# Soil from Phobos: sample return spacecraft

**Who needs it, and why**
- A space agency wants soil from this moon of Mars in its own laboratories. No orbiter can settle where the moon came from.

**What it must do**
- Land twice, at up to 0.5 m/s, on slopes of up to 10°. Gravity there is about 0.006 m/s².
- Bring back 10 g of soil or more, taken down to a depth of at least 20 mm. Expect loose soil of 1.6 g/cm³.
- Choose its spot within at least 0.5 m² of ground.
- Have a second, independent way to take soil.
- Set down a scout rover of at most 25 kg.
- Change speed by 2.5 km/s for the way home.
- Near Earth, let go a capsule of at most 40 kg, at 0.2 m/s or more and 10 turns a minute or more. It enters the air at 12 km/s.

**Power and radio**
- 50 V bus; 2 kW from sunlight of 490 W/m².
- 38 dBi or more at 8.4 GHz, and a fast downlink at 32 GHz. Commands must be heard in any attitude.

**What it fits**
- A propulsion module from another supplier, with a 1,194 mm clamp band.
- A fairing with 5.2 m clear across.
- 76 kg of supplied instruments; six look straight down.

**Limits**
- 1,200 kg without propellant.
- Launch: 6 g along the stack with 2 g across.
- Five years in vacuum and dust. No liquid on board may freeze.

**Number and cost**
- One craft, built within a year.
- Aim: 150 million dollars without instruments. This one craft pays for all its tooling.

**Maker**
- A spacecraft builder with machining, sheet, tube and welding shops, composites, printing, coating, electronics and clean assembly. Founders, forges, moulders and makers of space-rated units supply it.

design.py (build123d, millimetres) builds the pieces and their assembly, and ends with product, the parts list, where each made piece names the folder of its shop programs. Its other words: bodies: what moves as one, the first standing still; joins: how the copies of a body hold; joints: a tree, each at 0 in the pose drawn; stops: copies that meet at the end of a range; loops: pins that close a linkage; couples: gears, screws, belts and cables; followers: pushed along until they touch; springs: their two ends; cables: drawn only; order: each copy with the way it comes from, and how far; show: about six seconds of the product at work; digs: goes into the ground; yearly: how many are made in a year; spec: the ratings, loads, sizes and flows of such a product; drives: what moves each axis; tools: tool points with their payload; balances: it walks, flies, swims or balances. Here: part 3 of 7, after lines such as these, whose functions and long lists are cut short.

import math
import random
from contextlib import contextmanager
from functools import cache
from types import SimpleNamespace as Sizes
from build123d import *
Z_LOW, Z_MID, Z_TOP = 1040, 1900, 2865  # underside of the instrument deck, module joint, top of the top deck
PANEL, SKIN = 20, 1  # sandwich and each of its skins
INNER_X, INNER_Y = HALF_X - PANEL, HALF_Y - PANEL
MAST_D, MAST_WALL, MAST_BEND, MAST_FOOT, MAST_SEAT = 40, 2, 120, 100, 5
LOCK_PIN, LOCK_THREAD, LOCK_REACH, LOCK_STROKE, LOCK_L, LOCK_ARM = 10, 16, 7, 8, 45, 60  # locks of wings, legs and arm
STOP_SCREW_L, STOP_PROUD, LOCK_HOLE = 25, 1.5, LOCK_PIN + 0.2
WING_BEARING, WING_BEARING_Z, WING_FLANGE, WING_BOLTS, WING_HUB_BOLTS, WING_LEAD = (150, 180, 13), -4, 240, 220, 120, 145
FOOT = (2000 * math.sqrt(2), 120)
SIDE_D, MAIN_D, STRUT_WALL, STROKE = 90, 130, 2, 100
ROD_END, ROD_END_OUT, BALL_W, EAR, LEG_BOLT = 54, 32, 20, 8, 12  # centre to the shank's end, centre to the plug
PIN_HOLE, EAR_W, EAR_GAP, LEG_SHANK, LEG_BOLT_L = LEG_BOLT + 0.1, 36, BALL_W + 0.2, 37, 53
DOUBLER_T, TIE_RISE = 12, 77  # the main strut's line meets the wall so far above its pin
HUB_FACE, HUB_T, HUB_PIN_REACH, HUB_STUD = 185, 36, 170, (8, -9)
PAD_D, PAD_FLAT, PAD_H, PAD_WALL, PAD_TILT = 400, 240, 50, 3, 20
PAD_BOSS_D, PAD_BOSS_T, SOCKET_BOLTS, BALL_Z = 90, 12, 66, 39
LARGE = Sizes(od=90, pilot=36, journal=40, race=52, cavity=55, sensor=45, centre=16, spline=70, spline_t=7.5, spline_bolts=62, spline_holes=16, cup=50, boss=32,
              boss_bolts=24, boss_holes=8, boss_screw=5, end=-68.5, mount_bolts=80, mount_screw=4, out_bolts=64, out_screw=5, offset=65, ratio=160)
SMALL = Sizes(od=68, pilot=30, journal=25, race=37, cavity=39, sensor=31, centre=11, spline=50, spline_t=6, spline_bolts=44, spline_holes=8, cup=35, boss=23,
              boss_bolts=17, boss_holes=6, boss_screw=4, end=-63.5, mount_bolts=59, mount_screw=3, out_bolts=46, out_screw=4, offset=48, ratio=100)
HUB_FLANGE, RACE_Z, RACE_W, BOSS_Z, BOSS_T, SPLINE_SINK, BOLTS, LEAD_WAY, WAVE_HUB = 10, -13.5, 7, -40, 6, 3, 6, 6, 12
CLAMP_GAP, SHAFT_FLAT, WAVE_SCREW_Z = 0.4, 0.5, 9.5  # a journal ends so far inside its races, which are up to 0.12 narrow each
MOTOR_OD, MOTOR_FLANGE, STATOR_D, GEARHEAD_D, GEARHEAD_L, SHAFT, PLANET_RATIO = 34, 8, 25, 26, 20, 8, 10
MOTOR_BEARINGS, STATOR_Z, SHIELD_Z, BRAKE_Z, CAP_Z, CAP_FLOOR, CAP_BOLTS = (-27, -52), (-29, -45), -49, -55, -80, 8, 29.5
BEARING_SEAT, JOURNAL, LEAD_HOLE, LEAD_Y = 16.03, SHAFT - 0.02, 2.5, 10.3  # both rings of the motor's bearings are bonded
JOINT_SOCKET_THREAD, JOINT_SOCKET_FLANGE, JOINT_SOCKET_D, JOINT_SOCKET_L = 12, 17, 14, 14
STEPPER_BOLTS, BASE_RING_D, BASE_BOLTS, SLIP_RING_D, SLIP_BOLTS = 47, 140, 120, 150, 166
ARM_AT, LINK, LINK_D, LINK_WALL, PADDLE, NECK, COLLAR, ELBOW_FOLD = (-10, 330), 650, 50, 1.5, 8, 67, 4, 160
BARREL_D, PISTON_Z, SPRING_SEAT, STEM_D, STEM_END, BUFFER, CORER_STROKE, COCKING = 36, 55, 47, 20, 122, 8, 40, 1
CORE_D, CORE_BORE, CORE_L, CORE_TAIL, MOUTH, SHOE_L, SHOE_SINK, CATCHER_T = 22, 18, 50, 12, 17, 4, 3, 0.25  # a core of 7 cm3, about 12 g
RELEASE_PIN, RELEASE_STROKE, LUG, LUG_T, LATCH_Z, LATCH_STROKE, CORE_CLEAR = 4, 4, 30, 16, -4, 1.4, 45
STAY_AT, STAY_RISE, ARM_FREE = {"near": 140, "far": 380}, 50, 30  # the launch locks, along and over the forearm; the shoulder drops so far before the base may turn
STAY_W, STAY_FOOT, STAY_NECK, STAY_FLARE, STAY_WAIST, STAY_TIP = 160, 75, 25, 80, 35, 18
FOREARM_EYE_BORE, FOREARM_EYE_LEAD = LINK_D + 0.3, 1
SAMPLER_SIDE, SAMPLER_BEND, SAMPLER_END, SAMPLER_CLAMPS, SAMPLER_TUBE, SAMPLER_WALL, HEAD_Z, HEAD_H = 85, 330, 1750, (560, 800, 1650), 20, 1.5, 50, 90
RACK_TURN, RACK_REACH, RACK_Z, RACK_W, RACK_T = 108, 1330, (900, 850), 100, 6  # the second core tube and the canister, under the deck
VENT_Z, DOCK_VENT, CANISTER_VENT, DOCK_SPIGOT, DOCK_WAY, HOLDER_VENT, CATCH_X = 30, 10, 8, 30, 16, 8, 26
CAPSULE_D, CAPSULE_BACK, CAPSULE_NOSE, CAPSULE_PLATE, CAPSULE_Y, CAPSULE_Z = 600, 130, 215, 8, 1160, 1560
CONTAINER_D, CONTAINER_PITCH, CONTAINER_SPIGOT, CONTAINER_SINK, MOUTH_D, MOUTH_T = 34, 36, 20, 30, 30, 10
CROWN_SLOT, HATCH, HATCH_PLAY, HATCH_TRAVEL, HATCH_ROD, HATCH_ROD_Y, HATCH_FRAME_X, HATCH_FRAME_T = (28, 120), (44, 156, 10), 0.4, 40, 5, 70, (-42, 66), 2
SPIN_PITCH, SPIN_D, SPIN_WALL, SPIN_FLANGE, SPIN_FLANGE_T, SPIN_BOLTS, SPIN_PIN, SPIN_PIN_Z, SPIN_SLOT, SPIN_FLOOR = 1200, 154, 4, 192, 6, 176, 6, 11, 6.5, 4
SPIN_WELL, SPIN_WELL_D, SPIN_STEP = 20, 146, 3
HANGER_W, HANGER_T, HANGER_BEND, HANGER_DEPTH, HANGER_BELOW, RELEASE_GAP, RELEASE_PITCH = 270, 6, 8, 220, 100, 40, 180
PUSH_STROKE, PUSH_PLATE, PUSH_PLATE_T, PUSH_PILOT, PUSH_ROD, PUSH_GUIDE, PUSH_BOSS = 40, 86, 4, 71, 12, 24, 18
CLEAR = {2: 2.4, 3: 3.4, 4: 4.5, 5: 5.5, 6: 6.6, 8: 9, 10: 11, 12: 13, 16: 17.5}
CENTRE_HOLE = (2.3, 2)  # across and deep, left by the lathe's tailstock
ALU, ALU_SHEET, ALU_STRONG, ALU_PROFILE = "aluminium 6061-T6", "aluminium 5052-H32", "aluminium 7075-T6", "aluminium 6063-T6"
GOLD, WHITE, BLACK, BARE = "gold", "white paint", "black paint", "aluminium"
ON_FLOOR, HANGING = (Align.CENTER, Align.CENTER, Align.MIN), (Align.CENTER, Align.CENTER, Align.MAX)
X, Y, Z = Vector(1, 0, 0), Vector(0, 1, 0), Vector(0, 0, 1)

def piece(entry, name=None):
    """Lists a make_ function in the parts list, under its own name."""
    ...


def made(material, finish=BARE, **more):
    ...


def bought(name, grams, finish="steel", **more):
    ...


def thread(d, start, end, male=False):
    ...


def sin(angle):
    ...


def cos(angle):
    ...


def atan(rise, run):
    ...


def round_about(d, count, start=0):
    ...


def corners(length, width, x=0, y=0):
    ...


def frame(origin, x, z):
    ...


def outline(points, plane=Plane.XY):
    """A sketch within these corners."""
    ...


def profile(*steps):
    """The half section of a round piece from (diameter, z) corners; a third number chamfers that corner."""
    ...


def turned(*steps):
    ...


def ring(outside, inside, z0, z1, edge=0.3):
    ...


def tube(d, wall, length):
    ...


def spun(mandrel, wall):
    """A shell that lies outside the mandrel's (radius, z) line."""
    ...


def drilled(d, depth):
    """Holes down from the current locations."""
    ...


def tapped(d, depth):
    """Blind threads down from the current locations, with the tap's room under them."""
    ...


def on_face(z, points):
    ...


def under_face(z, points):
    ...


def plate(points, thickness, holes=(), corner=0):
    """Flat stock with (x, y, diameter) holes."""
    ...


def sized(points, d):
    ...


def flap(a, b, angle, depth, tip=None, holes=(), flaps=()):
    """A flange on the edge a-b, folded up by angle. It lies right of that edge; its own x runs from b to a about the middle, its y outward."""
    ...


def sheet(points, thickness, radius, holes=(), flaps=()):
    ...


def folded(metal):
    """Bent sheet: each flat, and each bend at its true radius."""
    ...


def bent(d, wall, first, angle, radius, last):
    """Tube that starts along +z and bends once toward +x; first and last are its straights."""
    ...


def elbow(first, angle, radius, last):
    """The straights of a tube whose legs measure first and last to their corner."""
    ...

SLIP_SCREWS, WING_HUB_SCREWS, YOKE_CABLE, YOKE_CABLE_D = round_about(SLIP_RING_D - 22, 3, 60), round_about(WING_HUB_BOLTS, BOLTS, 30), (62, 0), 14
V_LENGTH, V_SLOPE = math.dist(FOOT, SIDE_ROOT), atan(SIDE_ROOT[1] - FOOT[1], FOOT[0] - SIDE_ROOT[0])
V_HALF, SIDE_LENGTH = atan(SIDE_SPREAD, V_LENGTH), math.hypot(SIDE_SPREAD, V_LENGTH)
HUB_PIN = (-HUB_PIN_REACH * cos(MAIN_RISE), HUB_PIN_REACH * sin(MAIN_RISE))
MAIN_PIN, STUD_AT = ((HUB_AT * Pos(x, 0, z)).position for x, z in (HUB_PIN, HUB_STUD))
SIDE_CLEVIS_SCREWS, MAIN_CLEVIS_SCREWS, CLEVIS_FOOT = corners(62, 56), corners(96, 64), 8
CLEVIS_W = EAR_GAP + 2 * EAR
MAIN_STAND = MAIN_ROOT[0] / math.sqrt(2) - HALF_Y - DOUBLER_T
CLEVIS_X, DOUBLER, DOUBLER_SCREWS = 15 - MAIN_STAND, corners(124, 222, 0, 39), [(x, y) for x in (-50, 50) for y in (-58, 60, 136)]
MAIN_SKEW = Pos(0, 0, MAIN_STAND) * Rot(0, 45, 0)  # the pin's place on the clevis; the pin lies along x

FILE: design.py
@made(ALU_STRONG, GOLD)
def make_main_clevis():
    """On its doubler at z = 0, y upright; its ears point along the body's diagonal."""
    tips = [tuple((MAIN_SKEW * Pos(s * CLEVIS_W / 2, 0, 17)).position)[::2] for s in (1, -1)]
    roots = [(x - z + CLEVIS_FOOT, CLEVIS_FOOT) for x, z in tips]
    left, right = CLEVIS_X - 60, CLEVIS_X + 60
    with BuildPart() as part:
        with BuildSketch(Plane.XZ) as sketch:
            add(outline([(left, 0), (right, 0), (right, CLEVIS_FOOT), roots[0], *tips, roots[1], (left, CLEVIS_FOOT)]))
            fillet([v for v in sketch.vertices() if v.Y == CLEVIS_FOOT and left < v.X < right], 8)
            with Locations((0, MAIN_STAND)):
                SlotOverall(80, EAR_GAP, rotation=45, mode=Mode.SUBTRACT)
        extrude(amount=EAR_W / 2, both=True)
        with Locations(MAIN_SKEW):
            Cylinder(PIN_HOLE / 2, CLEVIS_W, rotation=(0, 90, 0), mode=Mode.SUBTRACT)
        add(Pos(CLEVIS_X, 0) * plate(corners(right - left, 84), CLEVIS_FOOT, sized(MAIN_CLEVIS_SCREWS, CLEAR[8])))
    return part.part


@made(ALU_STRONG, GOLD)
def make_leg_doubler():
    """Spreads the main strut's 12 kN over the wall, up to where the tie stands behind it."""
    return plate(DOUBLER, DOUBLER_T, [*sized(DOUBLER_SCREWS, CLEAR[8]), *sized(MAIN_CLEVIS_SCREWS, 8)], 10)


@made(ALU)
def make_leg_tie():
    """From wall to wall between two main struts, on the same feet as the masts."""
    return tube(MAST_D, MAST_WALL, 2 * (INNER_Y - MAST_SEAT))


STUD_FRAME = Pos(HUB_STUD[0], 0, HUB_STUD[1]) * Rot(0, 180 - V_SLOPE, 0)  # on the hub; its z points straight down


def strut_frame(side):
    """On the hub: from the apex along a side strut."""
    return frame((0, 0, 0), Vector(-cos(V_HALF), side * sin(V_HALF), 0).cross(Z) * side, (-cos(V_HALF), side * sin(V_HALF), 0))

@made(ALU_STRONG, "dark grey paint")
def make_foot_hub():
    """The side struts meet at its origin, in its xy plane; the main strut is pinned between its ears."""
    face = [(strut_frame(1) * Pos(x, 0, HUB_FACE)).position for x in (17, -24)]
    half = [(30, 16), *((p.X, p.Y) for p in face)]
    with BuildPart() as part:
        extrude(outline(half + [(x, -y) for x, y in half[::-1]]), HUB_T / 2, both=True)
        with BuildSketch(Plane.XY.offset(HUB_T / 2)):
            with Locations((HUB_PIN[0], 0)):
                with GridLocations(0, EAR_GAP + EAR, 1, 2):
                    RectangleRounded(34, EAR, 2)
        extrude(amount=HUB_PIN[1] + 16 - HUB_T / 2)
        split(bisect_by=Plane(STUD_FRAME), keep=Keep.BOTTOM)
        with Locations((HUB_PIN[0], 0, HUB_PIN[1])):
            Cylinder(PIN_HOLE / 2, CLEVIS_W, rotation=(90, 0, 0), mode=Mode.SUBTRACT)
        with Locations(STUD_FRAME, *(strut_frame(s) * Pos(0, 0, HUB_FACE) for s in (1, -1))):
            tapped(12, 18)
    return part.part


BALL_JOINT, STUD_L = "ball joint 30 with M12 stud, 25 degrees, friction-loaded", STUD_AT.Z - BALL_Z
SOCKET_SCREWS, SOCKET_Z = round_about(SOCKET_BOLTS, 3), PAD_WALL + PAD_BOSS_T


@bought(BALL_JOINT, 170, threads=[thread(12, (0, 0, STUD_L), (0, 0, STUD_L + 14), True)])
def make_ball_stud():
    with BuildPart() as part:
        Sphere(15)
        revolve(profile((0, 0), (13, 0), (13, 25), (22, 45), (22, STUD_L), (12, STUD_L), (12, STUD_L + 14, 0.8), (0, STUD_L + 14)), Axis.Z)
    return part.part


@bought(BALL_JOINT, 200)
def make_ball_socket():
    low = SOCKET_Z - BALL_Z
    with BuildPart() as part:
        revolve(profile((0, low), (80, low), (80, low + 5, 0.5), (44, low + 5), (44, 7, 3), (0, 7)), Axis.Z)
        Sphere(15.04, mode=Mode.SUBTRACT)
        with on_face(low + 5, SOCKET_SCREWS):
            drilled(CLEAR[6], 5)
    return part.part


PAD_LINE = [(8, PAD_WALL), (PAD_FLAT / 2, PAD_WALL), (PAD_FLAT / 2 + 20, PAD_WALL + 7), (PAD_D / 2 - PAD_WALL, PAD_H)]


@made(ALU_SHEET, GOLD)
def make_footpad():
    return spun(PAD_LINE, PAD_WALL)


@made(ALU, GOLD)
def make_pad_boss():
    with BuildPart() as part:
        revolve(profile((0, 0.2), (15.8, 0.2, 0.3), (15.8, PAD_WALL), (PAD_BOSS_D, PAD_WALL, 0.5), (PAD_BOSS_D, SOCKET_Z, 0.5), (0, SOCKET_Z)), Axis.Z)
        with on_face(SOCKET_Z, SOCKET_SCREWS):
            drilled(6, PAD_BOSS_T)
    return part.part


# ---------------------------------------------------------------- gas sampler
#
# One jet stirs the soil inside the skirt, and the other drives it up the tube and through a hose to the canister in the rack, from where the arm takes it to the capsule

STRUT_RISE = math.degrees(math.asin(sin(V_SLOPE) * cos(V_HALF)))
SAMPLER_DROP = FOOT[1] + SAMPLER_BEND * sin(STRUT_RISE) - HEAD_Z - HEAD_H + 20
SAMPLER_PATH = (SAMPLER_END - SAMPLER_BEND, 90 - STRUT_RISE, 60, SAMPLER_DROP)
JET_SEATS = [Pos(24, 0, 66), Pos(57, 0, 7) * Rot(0, 135, 0)]


@made(ALU)
def make_sampler_head():
    """A funnel over the soil. The stirring jet looks down beside its outlet; the driving jet looks up into it."""
    with BuildPart() as part:
        revolve(profile((96, 0), (100, 0), (128, 14), (128, 30), (72, 66), (30, 66), (30, HEAD_H, 0.5), (SAMPLER_TUBE + 0.1, HEAD_H, 0.5), (SAMPLER_TUBE + 0.1, HEAD_H - 20), (18, HEAD_H - 20), (18, 56), (64, 56), (96, 36)), Axis.Z)
        for seat, depth in zip(JET_SEATS, (10, 18)):
            with Locations(seat):
                drilled(6, depth)
    return part.part


@bought("silicone skirt 96 x 57", 25, "grey rubber", material="silicone")
def make_sampler_skirt():
    """It closes the funnel down to the soil, and folds up as the leg sinks."""
    return turned((93.9, 8), (95.9, 8), (95.9, -6), (112, 1 - HEAD_Z), (110, 1 - HEAD_Z), (93.9, -6))


@bought("gas jet fitting M6 for 4 mm tube", 12, threads=[thread(6, (0, 0, 0), (0, 0, -10), True)])
def make_gas_jet():
    return turned((1.5, -10), (6, -10, 0.5), (6, 0), (11, 0), (11, 16, 1), (1.5, 16))


@made(ALU)
def make_transfer_tube():
    return bent(SAMPLER_TUBE, SAMPLER_WALL, *elbow(*SAMPLER_PATH))


@made(ALU, "dark grey paint")
def make_sampler_clamp():
    with BuildPart() as part:
        with BuildSketch():
            Circle(SIDE_D / 2 + 8)
            with Locations((-SAMPLER_SIDE, 0)):
                Circle(38)
            with Locations((SAMPLER_SIDE, 0)):
                Circle(SAMPLER_TUBE / 2 + 8)
            Rectangle(2 * SAMPLER_SIDE, 24)
            for x, d in ((0, SIDE_D), (-SAMPLER_SIDE, 60), (SAMPLER_SIDE, SAMPLER_TUBE)):
                with Locations((x, 0)):
                    Circle(d / 2 + 0.15, mode=Mode.SUBTRACT)
        extrude(amount=6)
    return part.part


OUTLET_THREAD, REGULATOR_END = ((0, 0, -70), (0, 0, -58)), -103


@bought("nitrogen bottle 0.7 l, 200 bar, with solenoid valve 28 V", 1100, "titanium", threads=[thread(12, *OUTLET_THREAD, True)])
def make_nitrogen_bottle():
    return turned((0, -70), (12, -70, 0.8), (12, -55), (32, -55), (32, -20), (60, 0), (60, 300), (30, 320), (0, 320))


@bought("miniature nitrogen regulator, 200 to 3 bar, with relief valve, M12 inlet", 140, threads=[thread(12, *OUTLET_THREAD)])
def make_nitrogen_regulator():
    """Each jet then passes 1.2 g/s and pushes with 0.7 N, which is at most 0.02 bar in the transfer tube; the bottle lasts a minute."""
    return turned((0, REGULATOR_END), (8, REGULATOR_END), (8, REGULATOR_END + 6), (28, REGULATOR_END + 6, 1), (28, -55, 1), (12, -55), (12, -71), (0, -71))


# ---------------------------------------------------------------- joint drives

def rear_face(s):
    return s.end - SPLINE_SINK


def spline_holes(s):
    """The first takes the angle sensor's lead, the others screws."""
    return round_about(s.spline_bolts, s.spline_holes)


def boss_holes(s):
    return round_about(s.boss_bolts, s.boss_holes)


def gear_housing(s):
    """Bored in one setting from the rear: spline seat, sensor seat, bearing seat. Its rim and the hub's flange make a labyrinth."""
    rear, seat, races = rear_face(s), s.end + s.spline_t, RACE_Z - 2 * RACE_W
    lead_way = turned((0, seat), (LEAD_WAY, seat), (LEAD_WAY, BOSS_Z + 1), (0, BOSS_Z + 2.1))
    with BuildPart() as part:
        revolve(profile((s.od, -6.5, 0.5), (s.od, rear, 0.5), (s.spline, rear, 0.5), (s.spline, seat), (s.cavity, seat, 0.5), (s.cavity, races), (s.race + 0.02, races, 0.5), (s.race + 0.02, RACE_Z),
                        (s.race - 4, RACE_Z), (s.race - 4, -HUB_FLANGE - 0.5), (s.od - 5, -HUB_FLANGE - 0.5), (s.od - 5, -6.5)), Axis.Z)
        with under_face(seat, spline_holes(s)[1:]):
            tapped(3, 9)
        with on_face(0, [(s.spline_bolts / 2 - 1, 0)]):
            add(lead_way, mode=Mode.SUBTRACT)
        with under_face(rear, round_about(s.mount_bolts, BOLTS, 30)):
            tapped(s.mount_screw, 10)
    return part.part


def output_hub(s):
    """Its journal is k5, and shorter than the narrowest bearing pair, so that the preload ring closes the gap that is ground into the pair."""
    end, bore, journal = RACE_Z - 2 * RACE_W + CLAMP_GAP, s.centre - 3, s.journal + 0.01
    with BuildPart() as part:
        revolve(profile((bore, 3, 0.5), (s.pilot - 0.04, 3, 0.5), (s.pilot - 0.04, 0), (s.od - 6, 0, 0.5), (s.od - 6, -HUB_FLANGE, 0.5), (s.journal + 4, -HUB_FLANGE), (s.journal + 4, RACE_Z),
                        (journal, RACE_Z), (journal, end, 0.5), (bore, end, 0.3)), Axis.Z)
        with on_face(0, round_about(s.out_bolts, BOLTS, 30)):
            drilled(s.out_screw, HUB_FLANGE)
        with under_face(end, boss_holes(s)):
            tapped(s.boss_screw, 9)
    return part.part


def preload_ring(s):
    """Clamps the inner races, carries the angle sensor's rotor, and centres the flexspline on the hub."""
    races, pilot = RACE_Z - 2 * RACE_W, s.centre - 0.04
    with BuildPart() as part:
        revolve(profile((0, races + 3), (pilot - 3, races + 3, 0.5), (pilot - 3, races), (s.journal + 4, races, 0.3), (s.journal + 4, races - 3, 0.3), (s.boss + 1, races - 3), (s.boss + 1, BOSS_Z, 0.5),
                        (pilot, BOSS_Z), (pilot, BOSS_Z - 3, 0.5), (0, BOSS_Z - 3)), Axis.Z)
        with on_face(races, boss_holes(s)):
            drilled(CLEAR[s.boss_screw], races - BOSS_Z)
    return part.part


def inner_race(s):
    return ring(s.journal + 5.9, s.journal, 0, RACE_W)


def outer_race(s):
    return ring(s.race, s.journal + 6, 0, RACE_W)


def sensor_stator(s):
    races = RACE_Z - 2 * RACE_W
    return turned((s.race - 4, races), (s.cavity - 0.04, races, 0.3), (s.cavity - 0.04, BOSS_Z + 1, 0.3), (s.sensor, BOSS_Z + 1), (s.sensor, races - 3.5), (s.race - 4, races - 3.5))


def sensor_rotor(s):
    return ring(s.sensor - 0.6, s.boss + 1.04, BOSS_Z + 1, RACE_Z - 2 * RACE_W - 3)


def circular_spline(s):
    with BuildPart() as part:
        add(ring(s.spline - 0.02, s.cup + 0.2, s.end, s.end + s.spline_t))
        with under_face(s.end, spline_holes(s)):
            drilled(CLEAR[3], s.spline_t)
    return part.part


def flexspline(s):
    with BuildPart() as part:
        revolve(profile((s.centre, BOSS_Z, 0.3), (s.boss, BOSS_Z), (s.boss, BOSS_Z - 1), (s.cup, BOSS_Z - 1, 0.5), (s.cup, s.end + 0.3), (s.cup - 1.6, s.end + 0.3), (s.cup - 1.6, BOSS_Z - 2),
                        (s.boss, BOSS_Z - 2), (s.boss, BOSS_Z - BOSS_T), (s.centre, BOSS_Z - BOSS_T)), Axis.Z)
        with on_face(BOSS_Z, boss_holes(s)):
            drilled(CLEAR[s.boss_screw], BOSS_T)
    return part.part


def wave_generator(s):
    """It slides onto the motor's shaft up to a shoulder, and a set screw holds it on the flat."""
    bore = SHAFT + 0.03
    with BuildPart() as part:
        revolve(profile((bore, s.end + 1, 0.3), (s.cup - 1.7, s.end + 1, 0.3), (s.cup - 1.7, s.end + 7, 0.3), (2 * SHAFT, s.end + 7), (2 * SHAFT, s.end + WAVE_HUB), (bore, s.end + WAVE_HUB)), Axis.Z)
        with Locations(Pos(SHAFT, 0, s.end + WAVE_SCREW_Z) * Rot(0, 90, 0)):
            drilled(3, SHAFT)
    return part.part


def wave_thread(s):
    return [thread(3, (SHAFT, 0, s.end + WAVE_SCREW_Z), (SHAFT / 2, 0, s.end + WAVE_SCREW_Z))]


def motor_shaft(*rest):
    """The end that carries a wave generator, with its flat and its shoulder; rest goes on from the shoulder."""
    with BuildPart() as part:
        revolve(profile((0, WAVE_HUB), (SHAFT, WAVE_HUB, 0.5), (SHAFT, 1), (11.95, 1), *rest), Axis.Z)
        with Locations((SHAFT / 2, 0, WAVE_HUB)):
            Box(2 * SHAFT_FLAT, SHAFT, 6, align=HANGING, mode=Mode.SUBTRACT)
    return part.part


def motor_housing(s):
    """z = 0 on the circular spline. The gearhead goes in from the front, bearing and stator from the rear."""
    front = MOTOR_BEARINGS[0]
    with BuildPart() as part:
        revolve(profile((GEARHEAD_D, 0, 0.5), (s.spline - 0.04, 0, 0.5), (s.spline - 0.04, -MOTOR_FLANGE, 0.5), (MOTOR_OD, -MOTOR_FLANGE), (MOTOR_OD, SHIELD_Z, 0.3), (STATOR_D, SHIELD_Z, 0.3), (STATOR_D, STATOR_Z[0]),
                        (BEARING_SEAT, STATOR_Z[0], 0.5), (BEARING_SEAT, front + 5), (13.5, front + 5), (13.5, -GEARHEAD_L), (GEARHEAD_D, -GEARHEAD_L)), Axis.Z)
        with on_face(0, spline_holes(s)):
            drilled(CLEAR[3], MOTOR_FLANGE)
        with under_face(SHIELD_Z, CAP_SCREWS):
            tapped(2, 7)
    return part.part


CAP_SCREWS = round_about(CAP_BOLTS, 3, 30)


def angular_contact(s):
    return f"angular contact ball bearing {s.journal} x {s.race} x {RACE_W}"


LARGE_GEAR, SMALL_GEAR = "strain wave gear set CSG-20-160-2A", "strain wave gear set CSG-14-100-2A"


@made(ALU_STRONG, GOLD)
def make_large_gear_housing():
    return gear_housing(LARGE)


@made("titanium grade 2", "titanium")
def make_large_output_hub():
    return output_hub(LARGE)


@made("stainless steel 303", "stainless steel")
def make_large_preload_ring():
    return preload_ring(LARGE)


@made(ALU_STRONG, GOLD)
def make_large_motor_housing():
    return motor_housing(LARGE)


@bought(angular_contact(LARGE), 14)
def make_large_inner_race():
    return inner_race(LARGE)


@bought(angular_contact(LARGE), 18)
def make_large_outer_race():
    return outer_race(LARGE)


@bought(LARGE_GEAR, 105)
def make_large_circular_spline():
    return circular_spline(LARGE)


@bought(LARGE_GEAR, 65)
def make_large_flexspline():
    return flexspline(LARGE)


@bought(LARGE_GEAR, 110, threads=wave_thread(LARGE))
def make_large_wave_generator():
    return wave_generator(LARGE)


@bought("pancake resolver 55", 50, "copper")
def make_large_resolver_stator():
    return sensor_stator(LARGE)


@bought("pancake resolver 55", 35)
def make_large_resolver_rotor():
    return sensor_rotor(LARGE)


@made(ALU_STRONG, GOLD)
def make_small_gear_housing():
    return gear_housing(SMALL)


@made("titanium grade 2", "titanium")
def make_small_output_hub():
    return output_hub(SMALL)


@made("stainless steel 303", "stainless steel")
def make_small_preload_ring():
    return preload_ring(SMALL)


@made(ALU_STRONG, GOLD)
def make_small_motor_housing():
    return motor_housing(SMALL)


@bought(angular_contact(SMALL), 9)
def make_small_inner_race():
    return inner_race(SMALL)


@bought(angular_contact(SMALL), 12)
def make_small_outer_race():
    return outer_race(SMALL)


@bought(SMALL_GEAR, 42)
def make_small_circular_spline():
    return circular_spline(SMALL)


@bought(SMALL_GEAR, 22)
def make_small_flexspline():
    return flexspline(SMALL)


@bought(SMALL_GEAR, 26, threads=wave_thread(SMALL))
def make_small_wave_generator():
    return wave_generator(SMALL)


@bought("pancake resolver 39", 28, "copper")
def make_small_resolver_stator():
    return sensor_stator(SMALL)


@bought("pancake resolver 39", 16)
def make_small_resolver_rotor():
    return sensor_rotor(SMALL)


GEARHEAD, MOTOR, BRAKE = "planetary gearbox 26 mm, 10:1", "frameless brushless motor ILM 25x08, 0.063 N m, wound for 28 V 1 A, with Hall sensors and thermistor", "power-off brake 24 mm, 28 V 4 W, 0.06 N m"


@bought(GEARHEAD, 35)
def make_gearhead_case():
    return turned((12, -0.5), (GEARHEAD_D - 0.04, -0.5, 0.3), (GEARHEAD_D - 0.04, -GEARHEAD_L, 0.3), (9, -GEARHEAD_L), (9, -GEARHEAD_L + 1), (22, -GEARHEAD_L + 1), (22, -7), (12, -7))


@bought(GEARHEAD, 30)
def make_gearhead_carrier():
    return motor_shaft((11.95, -7.05), (21.9, -7.05), (21.9, -GEARHEAD_L + 1.05), (7.1, -GEARHEAD_L + 1.05), (7.1, -11), (0, -11))


@bought(GEARHEAD, 1.4)
def make_gearhead_sun():
    return ring(7, 4.03, -GEARHEAD_L + 1, -12, 0.2)


@bought(MOTOR, 12, "copper")
def make_motor_stator():
    return ring(STATOR_D - 0.04, 15.6, *STATOR_Z[::-1])


@bought(MOTOR, 8)
def make_motor_rotor():
    front, rear = MOTOR_BEARINGS[0], MOTOR_BEARINGS[1] + 5
    return turned((SHAFT + 0.04, front, 0.2), (10.4, front), (10.4, STATOR_Z[0] - 1), (15, STATOR_Z[0] - 1), (15, STATOR_Z[1] + 1), (10.4, STATOR_Z[1] + 1), (10.4, rear), (SHAFT + 0.04, rear, 0.2))


@made("stainless steel 303", "stainless steel")
def make_rotor_shaft():
    return turned((0, -12.5), (4, -12.5, 0.3), (4, -GEARHEAD_L + 0.5), (JOURNAL, -GEARHEAD_L + 0.5, 0.5), (JOURNAL, BRAKE_Z - 11, 0.5), (CENTRE_HOLE[0], BRAKE_Z - 11), (0, BRAKE_Z - 11 + CENTRE_HOLE[1]))


@piece({"bought": "BEARING 688"})
def make_motor_bearing_inner():
    return turned((8, 0), (10.6, 0), (10.6, 5), (8, 5))


@piece({"bought": "BEARING 688"})
def make_motor_bearing_outer():
    return turned((11, 0), (16, 0, 0.3), (16, 5, 0.3), (11, 5))


@made(ALU_STRONG, GOLD)
def make_end_shield():
    rear = MOTOR_BEARINGS[1]
    with BuildPart() as part:
        revolve(profile((BEARING_SEAT, STATOR_Z[1] - 0.5, 0.5), (STATOR_D - 0.04, STATOR_Z[1] - 0.5, 0.5), (STATOR_D - 0.04, SHIELD_Z), (MOTOR_OD, SHIELD_Z, 0.3), (MOTOR_OD, BRAKE_Z, 0.3), (13.5, BRAKE_Z), (13.5, rear), (BEARING_SEAT, rear)), Axis.Z)
        with on_face(SHIELD_Z, CAP_SCREWS):
            drilled(CLEAR[2], 10)
        with on_face(STATOR_Z[1], [(0, LEAD_Y)]):
            drilled(LEAD_HOLE, 12)  # motor leads
    return part.part


@bought(BRAKE, 22, BLACK)
def make_brake_body():
    with BuildPart() as part:
        revolve(profile((12, BRAKE_Z), (24, BRAKE_Z), (24, BRAKE_Z - 12, 0.5), (12, BRAKE_Z - 12), (12, BRAKE_Z - 10), (17, BRAKE_Z - 10), (17, BRAKE_Z - 7.6), (12, BRAKE_Z - 7.6)), Axis.Z)
        with on_face(BRAKE_Z, [(0, LEAD_Y)]):
            drilled(LEAD_HOLE, 12)
    return part.part


@bought(BRAKE, 5)
def make_brake_disc():
    return turned((SHAFT + 0.03, BRAKE_Z - 2, 0.2), (11.6, BRAKE_Z - 2), (11.6, BRAKE_Z - 7.8), (16.6, BRAKE_Z - 7.8), (16.6, BRAKE_Z - 9.8), (SHAFT + 0.03, BRAKE_Z - 9.8))


@made(ALU, GOLD)
def make_motor_cap():
    with BuildPart() as part:
        revolve(profile((24.2, BRAKE_Z, 0.3), (MOTOR_OD, BRAKE_Z, 0.3), (MOTOR_OD, CAP_Z, 0.5), (JOINT_SOCKET_THREAD, CAP_Z), (JOINT_SOCKET_THREAD, CAP_Z + CAP_FLOOR), (24.2, CAP_Z + CAP_FLOOR)), Axis.Z)
        with on_face(BRAKE_Z, CAP_SCREWS):
            drilled(CLEAR[2], BRAKE_Z - CAP_Z)
    return part.part


@bought("keyed miniature socket, 19 contacts of 2 A, M12 mounting thread", 13, threads=[thread(JOINT_SOCKET_THREAD, (0, 0, 0), (0, 0, CAP_FLOOR), True)])
def make_joint_socket():
    """Contacts 1 to 3 take the phases, 4 and 5 the brake, 6 to 10 the Hall sensors, 11 to 16 the resolver's three windings, 17 and 18 the thermistor, and 19 the screens."""
    return turned((0, CAP_FLOOR), (JOINT_SOCKET_THREAD, CAP_FLOOR, 0.8), (JOINT_SOCKET_THREAD, 0), (JOINT_SOCKET_FLANGE, 0), (JOINT_SOCKET_FLANGE, -3), (JOINT_SOCKET_D, -3),
                  (JOINT_SOCKET_D, -JOINT_SOCKET_L), (0, -JOINT_SOCKET_L))


STEPPER, STEPPER_SCREWS = "three-phase stepper motor 40 mm, 28 V 1.5 A, 0.55 N m, with detent", round_about(STEPPER_BOLTS, 3, 30)
POTENTIOMETER, SLIP_RING = "endless ring potentiometer 55, 10 k, without stops, with two wipers", "pancake slip ring 150, 12 ways of 10 A"


@made(ALU_STRONG, GOLD)
def make_stepper_plate():
    with BuildPart() as part:
        add(ring(LARGE.spline - 0.04, 22, -MOTOR_FLANGE, 0, 0.5))
        with on_face(0, spline_holes(LARGE)):
            drilled(CLEAR[3], MOTOR_FLANGE)
        with on_face(0, STEPPER_SCREWS):
            drilled(3, MOTOR_FLANGE)
    return part.part


@bought(STEPPER, 300, BLACK)
def make_stepper():
    z = -MOTOR_FLANGE
    with BuildPart() as part:
        revolve(profile((8.1, z + 3), (21.96, z + 3, 0.5), (21.96, z), (54, z), (54, z - 3), (40, z - 3), (40, z - 55, 2), (0, z - 55), (0, z - 48), (24.1, z - 48), (24.1, z - 8), (8.1, z - 8)), Axis.Z)
        with on_face(z, STEPPER_SCREWS):
            drilled(CLEAR[3], 3)
    return part.part


@bought(STEPPER, 110)
def make_stepper_rotor():
    z = -MOTOR_FLANGE
    return motor_shaft((11.95, z + 4), (SHAFT, z + 4), (SHAFT, z - 8.05), (24, z - 8.05), (24, z - 47.95), (0, z - 47.95))


@bought(POTENTIOMETER, 40, "black plastic")
def make_potentiometer_track():
    return sensor_stator(LARGE)


@bought(POTENTIOMETER, 20)
def make_potentiometer_wiper():
    return sensor_rotor(LARGE)


SLIP_Z, SLIP_GAP_Z, SLIP_FACE, SLIP_LEAD_Z, SLIP_STATOR_SCREWS = rear_face(LARGE) + PANEL, -30, WING_BEARING_Z - WING_BEARING[2], -35, round_about(SLIP_BOLTS, 3)


@bought(SLIP_RING, 500, "dark grey paint")
def make_slip_ring_stator():
    with BuildPart() as part:
        revolve(profile((LARGE.od + 4, SLIP_Z), (SLIP_BOLTS + 14, SLIP_Z), (SLIP_BOLTS + 14, SLIP_Z + 4), (SLIP_RING_D, SLIP_Z + 4), (SLIP_RING_D, SLIP_GAP_Z), (LARGE.od + 4, SLIP_GAP_Z)), Axis.Z)
        with on_face(SLIP_Z + 4, SLIP_STATOR_SCREWS):
            drilled(CLEAR[5], 4)
    return part.part


@bought(SLIP_RING, 400, "dark grey paint", threads=[thread(4, (x, y, SLIP_FACE), (x, y, SLIP_FACE - 12)) for x, y in SLIP_SCREWS])
def make_slip_ring_rotor():
    with BuildPart() as part:
        add(ring(SLIP_RING_D + 6, LARGE.od + 4, SLIP_GAP_Z + 0.2, SLIP_FACE))
        with on_face(SLIP_FACE, SLIP_SCREWS):
            drilled(4, 12)
    return part.part


# The wing hangs on this bearing, and the drive inside it only turns it. It bears 4,400 N m; a rigid wing would give 990 at touchdown.
CROSSED_ROLLER, WING_SCREWS, ROLLER_D = "crossed roller bearing 150 x 180 x 13, C0 53 kN", round_about(WING_BOLTS, 12, 15), sum(WING_BEARING[:2]) / 2


@bought(CROSSED_ROLLER, 310)
def make_wing_inner_race():
    return ring(ROLLER_D - 0.1, WING_BEARING[0], SLIP_FACE, WING_BEARING_Z)


@bought(CROSSED_ROLLER, 370)
def make_wing_outer_race():
    return ring(WING_BEARING[1], ROLLER_D, SLIP_FACE, WING_BEARING_Z)


@made(ALU_STRONG, "dark grey paint")
def make_wing_housing():
    """Stands round the slip ring, and spreads the wing's moment over twelve inserts of the radiator."""
    seat, lip, outside = (WING_BEARING[1] + more for more in (0.04, -9, 18))
    with BuildPart() as part:
        revolve(profile((seat + 4, SLIP_Z, 0.5), (WING_FLANGE, SLIP_Z, 0.5), (WING_FLANGE, SLIP_Z + PADDLE, 0.5), (outside, SLIP_Z + PADDLE), (outside, -1, 0.5), (lip, -1, 0.3), (lip, WING_BEARING_Z),
                        (seat, WING_BEARING_Z), (seat, SLIP_FACE - 2, 0.5), (seat + 4, SLIP_FACE - 2)), Axis.Z)
        with on_face(SLIP_Z + PADDLE, WING_SCREWS):
            drilled(CLEAR[6], PADDLE)
        with Locations(Pos(-outside / 2, 0, SLIP_LEAD_Z) * Rot(0, -90, 0)):
            drilled(YOKE_CABLE_D, 12)
    return part.part


@made(ALU_STRONG, "dark grey paint")
def make_wing_hub():
    """The slip ring's rotor clamps the inner race against its shoulder."""
    journal, end = WING_BEARING[0] + 0.02, SLIP_FACE + CLAMP_GAP
    with BuildPart() as part:
        revolve(profile((LARGE.od + 4, 0, 0.5), (journal + 9, 0, 0.5), (journal + 9, WING_BEARING_Z), (journal, WING_BEARING_Z), (journal, end, 0.5), (LARGE.od + 4, end, 0.5)), Axis.Z)
        for points, d in ((WING_HUB_SCREWS, 8), (SLIP_SCREWS, CLEAR[4]), ([YOKE_CABLE], YOKE_CABLE_D)):
            with on_face(0, points):
                drilled(d, -SLIP_FACE)
    return part.part


BASE_SCREWS = round_about(BASE_BOLTS, BOLTS, 30)


@made(ALU_STRONG)
def make_base_ring():
    """Holds a large drive in a hole of the deck or wall."""
    with BuildPart() as part:
        add(ring(BASE_RING_D, LARGE.spline, 0, PADDLE, 0.5))
        with on_face(PADDLE, round_about(LARGE.mount_bolts, BOLTS, 30)):
            drilled(CLEAR[LARGE.mount_screw], PADDLE)
        with on_face(PADDLE, BASE_SCREWS):
            drilled(CLEAR[6], PADDLE)
    return part.part


# ---------------------------------------------------------------- arm and corer

def hub_seat(s):
    """Outside, pilot bore, bolt circle and screw of what goes on an output hub."""
    return s.od - 6, s.pilot, s.out_bolts, s.out_screw


def housing_seat(s):
    return s.od, s.spline, s.mount_bolts, s.mount_screw


def eye(seat, reach, width, plane):
    """A bolted ring with a neck that runs along +x."""
    outside, bore, bolts, screw = seat
    with BuildSketch(plane) as sketch:
        Circle(outside / 2)
        Rectangle(reach, width, align=(Align.MIN, Align.CENTER))
        fillet([v for v in sketch.vertices() if 0 < v.X < reach - 1 and abs(v.Y) > 1], 9)
        Circle(bore / 2, mode=Mode.SUBTRACT)
        with Locations(*round_about(bolts, BOLTS, 30)):
            Circle(CLEAR[screw] / 2, mode=Mode.SUBTRACT)
    return sketch.sketch


def link_fitting(seat):
    """A paddle for the joint, and along +x a collar and spigot for the link's tube."""
    fit = LINK_D - 2 * LINK_WALL - 0.3
    with BuildPart() as part:
        extrude(eye(seat, NECK, LINK_D, Plane.XY), PADDLE / 2, both=True)
        with BuildSketch(Plane.YZ.offset(NECK)):
            Circle(LINK_D / 2)
        extrude(amount=COLLAR)
        with BuildSketch(Plane.YZ.offset(NECK + COLLAR)):
            Circle(fit / 2)
            Circle(fit / 2 - 3, mode=Mode.SUBTRACT)
        extrude(amount=25)
    return part.part


@made(ALU_STRONG, GOLD)
def make_hub_fitting():
    return link_fitting(hub_seat(LARGE))


@made(ALU_STRONG, GOLD)
def make_elbow_fitting():
    return link_fitting(housing_seat(LARGE))

@made(ALU_STRONG, GOLD)
def make_wrist_fitting():
    return link_fitting(housing_seat(SMALL))


LINK_TUBE = LINK - 2 * (NECK + COLLAR)


@made(ALU, BLACK)
def make_arm_tube():
    return tube(LINK_D, LINK_WALL, LINK_TUBE)


@made(ALU_STRONG, GOLD)
def make_forearm_eye():
    """Bonded on the forearm's tube, and set with a launch lock's pin standing in its hole."""
    with BuildPart() as part:
        with BuildSketch() as sketch:
            Circle(LINK_D / 2 + 4)
            with Locations((STAY_RISE / 2, 0)):
                SlotCenterToCenter(STAY_RISE, 24)
            fillet([v for v in sketch.vertices() if 0 < v.X < STAY_RISE - 1], 6)
            Circle(FOREARM_EYE_BORE / 2, mode=Mode.SUBTRACT)
        extrude(amount=LUG_T)
        chamfer(part.faces().sort_by(Axis.Z)[0].inner_wires().edges(), FOREARM_EYE_LEAD)
        with on_face(LUG_T, [(STAY_RISE, 0)]):
            drilled(LOCK_HOLE, LUG_T)
    return part.part


STAY_LEAN, STAY_SCREWS, SHOULDER_DROP = 180 - ELBOW_FOLD, corners(STAY_W - 30, 40, 0, 40), LARGE.offset - rear_face(LARGE) - PANEL


def stay_sheet(along):
    """It hangs from the deck, square to the stowed forearm and so far from the elbow; its waist clears the upper arm, and its lock stands at the origin."""
    top = (SHOULDER_DROP + (along + HANGER_BEND) * sin(STAY_LEAN) - HANGER_BEND - HANGER_T) / cos(STAY_LEAN) - STAY_RISE
    side = [(STAY_TIP, -STAY_TIP), (STAY_WAIST, top - STAY_FLARE), (STAY_W / 2, top - STAY_NECK), (STAY_W / 2, top)]
    foot = flap((STAY_W / 2, top), (-STAY_W / 2, top), STAY_LEAN - 90, STAY_FOOT, holes=sized(STAY_SCREWS, CLEAR[6]))
    return sheet(side + [(-x, y) for x, y in side[::-1]], HANGER_T, HANGER_BEND, flaps=[foot])


STAY_SHEETS = {name: stay_sheet(along) for name, along in STAY_AT.items()}


def arm_stay(metal):
    with BuildPart() as part:
        add(folded(metal))
        with on_face(HANGER_T, [(0, 0)]):
            drilled(LOCK_THREAD, HANGER_T)
    return part.part


@made(ALU_SHEET, GOLD)
def make_near_arm_stay():
    return arm_stay(STAY_SHEETS["near"])


@made(ALU_SHEET, GOLD)
def make_far_arm_stay():
    return arm_stay(STAY_SHEETS["far"])


def cross_bracket(s):
    """Sits on one drive's hub, and holds the next drive square to it, pointing along +x."""
    stand, width = s.od / 2 - 3, s.od / 2
    with BuildPart() as part:
        extrude(eye(hub_seat(s), stand + PADDLE, width, Plane((0, 0, 0), -X, Z)), PADDLE)
        extrude(eye(housing_seat(s), s.offset, width, Plane((-stand, 0, s.offset), -Z, -X)), PADDLE)
    return part.part


@made(ALU_STRONG, GOLD)
def make_shoulder_bracket():
    return cross_bracket(LARGE)


@made(ALU_STRONG, GOLD)
def make_wrist_bracket():
    return cross_bracket(SMALL)


# The corer's latch holds a core tube or the gas sampler's canister by its stud. The arm cocks the corer again by pressing it onto the second tube in the rack (216 N, 61 N m at the elbow), and the pin is let back in.
PULLER, PULLER_AT = "shape-memory pin puller actuator 4 x 4 mm, self-resetting, 28 V, 220 N", Pos(LUG, 0, PISTON_Z + RELEASE_PIN / 2) * Rot(0, 90, 0)
CORE_RELEASE, CORE_SOCKET, CORE_STUD = "shape-memory release actuator 14 mm, latch pin 2 x 1.4 mm, 28 V, 20 N, holds 2 kN", 14, 12
LIP_Z, CORE_LEAD, LATCH_AT = PISTON_Z + CORER_STROKE + BUFFER, Pos(0, -STEM_D / 2, STEM_END - 6) * Rot(90, 0, 0), Pos(0, 0, LATCH_Z) * Rot(0, 90, 0)

# The corer's spring gives 216 N when cocked, and 4.9 J over its stroke
CORER_SPRING = Sizes(wire=2.8, outer=26.5, coils=10, free=90, fitted=SPRING_SEAT - 3)
PUSH_SPRING = Sizes(wire=4, outer=80, coils=3, free=85, fitted=RELEASE_GAP - PUSH_PLATE_T)
SPIN_SPRING = Sizes(wire=6.5, outer=136, coils=3, free=105, fitted=SPIN_WELL + RELEASE_GAP - SPIN_FLOOR)


@made(ALU_STRONG, GOLD)
def make_corer_barrel():
    with BuildPart() as part:
        revolve(profile((SMALL.pilot, 0, 0.5), (SMALL.od - 6, 0, 0.5), (SMALL.od - 6, PADDLE, 0.5), (BARREL_D, PADDLE), (BARREL_D, LIP_Z + 5, 1), (STEM_D + 0.1, LIP_Z + 5), (STEM_D + 0.1, LIP_Z), (SMALL.pilot, LIP_Z)), Axis.Z)
        with on_face(PADDLE, round_about(SMALL.out_bolts, BOLTS, 30)):
            drilled(CLEAR[SMALL.out_screw], PADDLE)
        with Locations(PULLER_AT):
            drilled(RELEASE_PIN + 0.1, LUG)
    return part.part


@made(ALU_STRONG, GOLD)
def make_puller_collar():
    """Bonded on the barrel, with the release pin standing in the barrel's hole."""
    with BuildPart() as part:
        with BuildSketch() as sketch:
            Circle(BARREL_D / 2 + 3)
            Rectangle(LUG, 18, align=(Align.MIN, Align.CENTER))
            fillet([v for v in sketch.vertices() if 0 < v.X < LUG - 1 and abs(v.Y) > 1], 6)
            Circle(BARREL_D / 2 + 0.03, mode=Mode.SUBTRACT)
        extrude(amount=LUG_T / 2, both=True)
        with Locations(Pos(LUG, 0, 0) * Rot(0, 90, 0)):
            drilled(10, LUG)
    return part.part


@made(ALU_STRONG)
def make_corer_piston():
    """Its skirt runs in the barrel, round the spring; its stem holds the core tube's release unit."""
    skirt, low, seat = SMALL.pilot - 0.1, 3 + COCKING, CORE_SOCKET + 0.06
    with BuildPart() as part:
        revolve(profile((27.4, low), (skirt, low, 0.3), (skirt, PISTON_Z, 0.3), (STEM_D, PISTON_Z), (STEM_D, STEM_END, 0.5), (seat, STEM_END, 0.3), (seat, STEM_END - 16), (0, STEM_END - 16),
                        (0, SPRING_SEAT), (27.4, SPRING_SEAT)), Axis.Z)
        with Locations(CORE_LEAD):
            drilled(3, STEM_D / 2)
    return part.part


@bought("silicone buffer ring 30 x 21 x 8, 70 Shore A", 3, "grey rubber", material="silicone")
def make_corer_buffer():
    return tube(SMALL.pilot - 0.2, 4.4, BUFFER)


@made("spring steel", "steel")
def make_corer_spring():
    return tube(CORER_SPRING.outer, CORER_SPRING.wire, CORER_SPRING.fitted)


@bought(PULLER, 66, threads=[thread(10, (0, 0, 0), (0, 0, -11), True)])
def make_pin_puller():
    bore = RELEASE_PIN + 0.06
    return turned((bore, -11), (10, -11, 0.6), (10, 0), (22, 0), (22, 34, 1), (0, 34), (0, 10 + RELEASE_STROKE), (bore, 10 + RELEASE_STROKE))


@bought(PULLER, 3)
def make_release_pin():
    """It stands 3 mm over the piston's shoulder."""
    tip = SMALL.pilot / 2 - 3 - LUG
    return turned((0, tip), (RELEASE_PIN, tip, 0.2), (RELEASE_PIN, 10), (0, 10))


@bought(CORE_RELEASE, 14)
def make_core_socket():
    with BuildPart() as part:
        revolve(profile((0, -16), (CORE_SOCKET, -16, 0.5), (CORE_SOCKET, 0), (6.05, 0, 0.3), (6.05, -10), (0, -10)), Axis.Z)
        with Locations(LATCH_AT):
            Cylinder(1.03, 5.3 + LATCH_STROKE, align=ON_FLOOR, mode=Mode.SUBTRACT)
    return part.part


@bought(CORE_RELEASE, 0.1)
def make_core_latch():
    """It stands in the stud's groove."""
    return turned((0, 2.05), (2, 2.05), (2, 5.3), (0, 5.3))


def latch_stud():
    return turned((0, -9), (6, -9, 0.5), (6, LATCH_Z - 1), (4, LATCH_Z - 1), (4, LATCH_Z + 1.2), (6, LATCH_Z + 1.2), (6, 0), (CORE_STUD, 0), (CORE_STUD, CORE_TAIL - 2, 0.5), (0, CORE_TAIL - 2))


@bought(CORE_RELEASE, 6)
def make_core_stud():
    return latch_stud()


@bought("further stud for the 14 mm release actuator", 6)
def make_spare_stud():
    return latch_stud()


def sample_tube():
    seat, floor = CORE_STUD + 0.06, CORE_L - SHOE_SINK - CATCHER_T
    return turned((0, CORE_TAIL - 2), (seat, CORE_TAIL - 2), (seat, 0, 0.3), (CORE_D, 0, 0.5), (CORE_D, CORE_L), (CORE_D - 1.94, CORE_L), (CORE_D - 1.94, floor), (CORE_BORE, floor), (CORE_BORE, CORE_TAIL), (0, CORE_TAIL))


@made("stainless steel 303", "stainless steel")
def make_core_tube():
    """Holds the core, and stays in the capsule, where its closed tail is the container's lid."""
    return sample_tube()


def vents(d):
    with Locations((0, 0, VENT_Z)):
        Cylinder(d / 2, 2 * CONTAINER_D, rotation=(0, 90, 0), mode=Mode.SUBTRACT)


@made("stainless steel 303", "stainless steel")
def make_sample_canister():
    """A core tube with two vents: the gas leaves through the screen, and the petals keep the dust."""
    with BuildPart() as part:
        add(sample_tube())
        vents(CANISTER_VENT)
    return part.part


@bought("sintered mesh sleeve 18 x 16 x 28, 20 micron", 8)
def make_canister_screen():
    return tube(CORE_BORE - 0.06, 1, 28)


@made("PET", "clear", flexible=True)
def make_core_catcher():
    """Six petals that let the soil in and keep it there."""
    with BuildPart() as part:
        with BuildSketch():
            Circle(CORE_D / 2 - 1.05)
            Circle(2, mode=Mode.SUBTRACT)
            for turn in (0, 60, 120):
                SlotOverall(MOUTH, 0.8, rotation=turn, mode=Mode.SUBTRACT)
        extrude(amount=CATCHER_T)
    return part.part


@made("stainless steel 303", "stainless steel")
def make_cutting_shoe():
    """Bevelled outside; its mouth is narrower than the tube's bore."""
    return turned((MOUTH, -SHOE_SINK), (CORE_D - 2, -SHOE_SINK, 0.3), (CORE_D - 2, 0), (CORE_D, 0), (CORE_D, 0.5), (MOUTH + 0.4, SHOE_L), (MOUTH, SHOE_L))


RACK_TOP, RACK_SCREWS = Z_LOW - RACK_Z[0] - RACK_T - HANGER_BEND, corners(70, 60, 0, 48)
RACK_SEATS = [(0, z - RACK_Z[0]) for z in RACK_Z]
RACK_SHEET = sheet(corners(RACK_W, RACK_TOP + 80, 0, (RACK_TOP - 80) / 2), RACK_T, HANGER_BEND, sized(RACK_SEATS, CONTAINER_SPIGOT + 0.2),
                   [flap((RACK_W / 2, RACK_TOP), (-RACK_W / 2, RACK_TOP), -90, 92, holes=sized(RACK_SCREWS, CLEAR[6]))])


@made(ALU_SHEET, GOLD)
def make_rack():
    return folded(RACK_SHEET)


CATCH_SEATS = [Pos(CATCH_X, y, -RELEASE_PIN / 2 - 0.1) * Rot(0, 90, 0) for _, y in RACK_SEATS]


@made(ALU_STRONG, GOLD)
def make_rack_catch():
    """Bonded on the mouths of both holders. Its two pins stand 3 mm over the tubes' tails until the arm comes for them."""
    length, middle, bore = RACK_Z[0] - RACK_Z[1] + MOUTH_D + 12, RACK_SEATS[1][1] / 2, MOUTH_D - 0.3
    with BuildPart() as part:
        add(plate(corners(CATCH_X + 21, length, (CATCH_X - 21) / 2, middle), MOUTH_T, sized(RACK_SEATS, bore)))
        extrude(outline(corners(11, length, CATCH_X - 5.5, middle)), -MOUTH_T)
        with Locations(*CATCH_SEATS):
            drilled(10, 16)
    return part.part


# ---------------------------------------------------------------- capsule and rover

# The rover hangs on four, by the corners of its lid: 10 g across put 0.7 kN of pull and 10 N m on each
RELEASE, ROVER_SPOTS = "hold-down and release unit M10, latching, 5 kN", corners(324, 170)
# The capsule hangs on four: 10 g across its axis puts 2 kN on each
CAPSULE_RELEASE, CAPSULE_SPOTS = "hold-down and release unit M10 with cup and cone of 45 degrees, latching, 5 kN", corners(RELEASE_PITCH, 140)
CONTAINERS = [(0, k * CONTAINER_PITCH) for k in (-1, 0, 1)]


@bought(RELEASE, 160, threads=[thread(10, (0, 0, 0), (0, 0, -34), True)])
def make_release_socket():
    return turned((0, -34), (10, -34, 0.8), (10, 0), (30, 0), (30, RELEASE_GAP - 8, 1), (12.05, RELEASE_GAP - 8, 0.5), (12.05, 6), (0, 6))


@bought(RELEASE, 70, threads=[thread(10, (0, 0, RELEASE_GAP), (0, 0, RELEASE_GAP + 22), True)])
def make_release_stud():
    return turned((0, 8), (12, 8, 1), (12, RELEASE_GAP - 8), (30, RELEASE_GAP - 8), (30, RELEASE_GAP), (10, RELEASE_GAP), (10, RELEASE_GAP + 22, 0.8), (0, RELEASE_GAP + 22))


@bought(CAPSULE_RELEASE, 170, threads=[thread(10, (0, 0, 0), (0, 0, -34), True)])
def make_release_cup():
    return turned((0, -34), (10, -34, 0.8), (10, 0), (30, 0), (30, RELEASE_GAP - 8, 1), (24.06, RELEASE_GAP - 8), (8, RELEASE_GAP - 16.03), (0, RELEASE_GAP - 16.03))


@bought(CAPSULE_RELEASE, 60, threads=[thread(10, (0, 0, RELEASE_GAP), (0, 0, RELEASE_GAP + 22), True)])
def make_release_cone():
    """It leaves its cup 31 degrees off the axis, as the capsule turns."""
    return turned((0, RELEASE_GAP - 15), (10, RELEASE_GAP - 15), (24, RELEASE_GAP - 8), (30, RELEASE_GAP - 8), (30, RELEASE_GAP), (10, RELEASE_GAP), (10, RELEASE_GAP + 22, 0.8), (0, RELEASE_GAP + 22))


CAPSULE_LINK_AT, CAPSULE_LINK_D, HATCH_FRAME_Z = (0, 112), 16, CONTAINER_SINK + MOUTH_T - HATCH_FRAME_T


@bought("umbilical head, 12 sprung butt contacts of 2 A, M10 mounting thread", 45, threads=[thread(10, (0, 0, 0), (0, 0, -20), True)])
def make_capsule_socket():
    return turned((0, -20), (10, -20, 0.8), (10, 0), (22, 0), (22, RELEASE_GAP - 4, 1), (CAPSULE_LINK_D - 1, RELEASE_GAP - 4), (CAPSULE_LINK_D - 1, RELEASE_GAP), (0, RELEASE_GAP))


@bought("umbilical target, 12 flat contacts in a phenolic body, M10 mounting thread", 18, "brown plastic", threads=[thread(10, (0, 0, HATCH_FRAME_Z), (0, 0, HATCH_FRAME_Z + 12), True)])
def make_capsule_plug():
    """Its face lies flush in the back shell."""
    return turned((0, 0), (CAPSULE_LINK_D, 0, 0.5), (CAPSULE_LINK_D, HATCH_FRAME_Z), (10, HATCH_FRAME_Z), (10, HATCH_FRAME_Z + 12, 0.8), (0, HATCH_FRAME_Z + 12))


ROVER_LINK, ROVER_LINK_AT = "pull-off umbilical connector, 9 contacts, parts at 10 N, M10 mounting threads", (-150, 0)


@bought(ROVER_LINK, 40, threads=[thread(10, (0, 0, 0), (0, 0, -34), True)])
def make_rover_socket():
    return turned((0, -34), (10, -34, 0.8), (10, 0), (22, 0), (22, RELEASE_GAP - 10, 1), (16.2, RELEASE_GAP - 10, 1), (16.2, RELEASE_GAP - 20), (0, RELEASE_GAP - 20))


@bought(ROVER_LINK, 25, threads=[thread(10, (0, 0, RELEASE_GAP), (0, 0, RELEASE_GAP + 16), True)])
def make_rover_plug():
    return turned((0, RELEASE_GAP - 19), (16, RELEASE_GAP - 19, 1), (16, RELEASE_GAP - 8), (22, RELEASE_GAP - 8), (22, RELEASE_GAP), (10, RELEASE_GAP), (10, RELEASE_GAP + 16, 0.8), (0, RELEASE_GAP + 16))


@made("spring steel", "steel")
def make_push_spring():
    return tube(PUSH_SPRING.outer, PUSH_SPRING.wire, PUSH_SPRING.fitted)


@made(ALU)
def make_spring_seat():
    return turned((64, 0, 0.5), (PUSH_PLATE, 0, 0.5), (PUSH_PLATE, PUSH_PLATE_T, 0.5), (PUSH_PILOT, PUSH_PLATE_T), (PUSH_PILOT, PUSH_PLATE_T + 6, 1), (64, PUSH_PLATE_T + 6, 0.5))


PUSH_END, PUSH_TOP, PUSH_FOOT = -PANEL - 4, RELEASE_GAP - PUSH_PLATE_T, RELEASE_GAP - PUSH_BOSS


@made(ALU)
def make_pusher_guide():
    """Its hub is bonded in the wall; its flange centres the spring."""
    return turned((PUSH_ROD, PUSH_END, 0.5), (PUSH_GUIDE - 0.1, PUSH_END, 0.5), (PUSH_GUIDE - 0.1, 0), (PUSH_PILOT, 0, 0.5), (PUSH_PILOT, 6, 1), (PUSH_GUIDE, 6), (PUSH_GUIDE, PUSH_FOOT - 2, 0.5), (PUSH_ROD, PUSH_FOOT - 2, 0.5))


@made("stainless steel 303", "stainless steel")
def make_pusher_rod():
    """Its head ends the stroke."""
    head, shank, tip = PUSH_END - PUSH_STROKE, PUSH_ROD - 0.08, PUSH_ROD - 2 - 0.04
    return turned((0, head - 6), (18, head - 6, 0.5), (18, head, 0.3), (shank, head), (shank, PUSH_FOOT), (tip, PUSH_FOOT), (tip, RELEASE_GAP - 2, 0.8),
                  (CENTRE_HOLE[0], RELEASE_GAP - 2), (0, RELEASE_GAP - 2 - CENTRE_HOLE[1]))


@made(ALU)
def make_pusher_plate():
    return turned((PUSH_ROD - 2, PUSH_FOOT, 0.3), (PUSH_GUIDE, PUSH_FOOT, 0.5), (PUSH_GUIDE, PUSH_TOP - 4), (PUSH_PILOT, PUSH_TOP - 4, 1), (PUSH_PILOT, PUSH_TOP), (PUSH_PLATE, PUSH_TOP, 0.5), (PUSH_PLATE, RELEASE_GAP, 0.5), (PUSH_ROD - 2, RELEASE_GAP, 0.3))


HANGER_TOP, HANGER_SCREWS = Z_MID - CAPSULE_Z - HANGER_T - HANGER_BEND, [(x, 24) for x in (-88, -44, 44, 88)]


def hanger_side(s):
    """A gusset that widens toward the deck, with a foot along its top."""
    half, low, top = (HANGER_TOP + HANGER_BELOW) / 2, (s * HANGER_W / 2, -HANGER_BELOW), (s * HANGER_W / 2, HANGER_TOP)
    foot = flap(*[(-s * half, HANGER_DEPTH), (-s * half, 12)][::s], 90, 42, holes=sized(HANGER_SCREWS, CLEAR[8]))
    side = flap(*[low, top][::s], -90, HANGER_DEPTH, flaps=[foot])
    side.points = [(s * x, y) for x, y in ((-half, 0), (half, 0), (half, 45), (half - HANGER_BELOW - 60, 45), (20 - half, HANGER_DEPTH), (-half, HANGER_DEPTH))]
    return side


SPIN_SCREWS, SPIN_TURN = round_about(SPIN_BOLTS, 3, 60), 360 * PUSH_STROKE / SPIN_PITCH
HANGER_SHEET = sheet(corners(HANGER_W, HANGER_TOP + HANGER_BELOW, 0, (HANGER_TOP - HANGER_BELOW) / 2), HANGER_T, HANGER_BEND,
                     [(0, 0, SPIN_WELL_D + 0.6), *sized([*CAPSULE_SPOTS, CAPSULE_LINK_AT], CLEAR[10]), *sized(SPIN_SCREWS, CLEAR[5])], [hanger_side(s) for s in (1, -1)])


@made(ALU_SHEET, GOLD)
def make_capsule_hanger():
    """A channel with a foot on each side; the spin sleeve stands in the window of its web, and the corer reaches the containers through sleeve and spring."""
    return folded(HANGER_SHEET)


# One spring on the capsule's axis pushes it off with 137 N, and three pins in slanting slots spin it: it leaves at 0.33 m/s, with 14 turns a minute
SPIN_BORE, SPIN_H = SPIN_D + 0.4, RELEASE_GAP - 1
SPIN_MIDDLE, SPIN_LEAN = (SPIN_PIN_Z + SPIN_H) / 2, atan(math.pi * (SPIN_BORE + SPIN_WALL), SPIN_PITCH)
SPIN_SLOT_TURNS, SPIN_SLOT_L = [120 * k + 360 * (SPIN_MIDDLE - SPIN_PIN_Z) / SPIN_PITCH for k in range(3)], (SPIN_H - SPIN_PIN_Z) / cos(SPIN_LEAN)
SPIN_PINS = [Rot(0, 0, 120 * k) * Pos(SPIN_D / 2, 0, SPIN_PIN_Z) * Rot(0, 90, 0) for k in range(3)]


@made("spring steel", "steel")
def make_spin_spring():
    return tube(SPIN_SPRING.outer, SPIN_SPRING.wire, SPIN_SPRING.fitted)


@made(ALU_STRONG)
def make_spin_sleeve():
    """The spring is seated in its well, which pilots it in the hanger."""
    outside, well, back = SPIN_BORE + 2 * SPIN_WALL, SPIN_SPRING.outer + 2, -SPIN_WELL - SPIN_FLOOR
    with BuildPart() as part:
        revolve(profile((CROWN_SLOT[1], back, 0.5), (SPIN_WELL_D, back, 1), (SPIN_WELL_D, 0), (SPIN_FLANGE, 0, 0.5), (SPIN_FLANGE, SPIN_FLANGE_T, 0.5), (outside, SPIN_FLANGE_T), (outside, SPIN_H, 0.5),
                        (SPIN_BORE, SPIN_H, 1), (SPIN_BORE, SPIN_STEP), (well, SPIN_STEP, 1), (well, -SPIN_WELL), (CROWN_SLOT[1], -SPIN_WELL, 0.5)), Axis.Z)
        with on_face(SPIN_FLANGE_T, SPIN_SCREWS):
            drilled(5, SPIN_FLANGE_T)
        for turn in SPIN_SLOT_TURNS:
            with BuildSketch(Plane(Rot(0, 0, turn) * frame((outside / 2, 0, SPIN_MIDDLE), Y, X))):
                with Locations(Rot(0, 0, 90 - SPIN_LEAN) * Pos(SPIN_SLOT, 0)):
                    SlotCenterToCenter(SPIN_SLOT_L + 2 * SPIN_SLOT, SPIN_SLOT)
            extrude(amount=-2 * SPIN_WALL, mode=Mode.SUBTRACT)
    return part.part
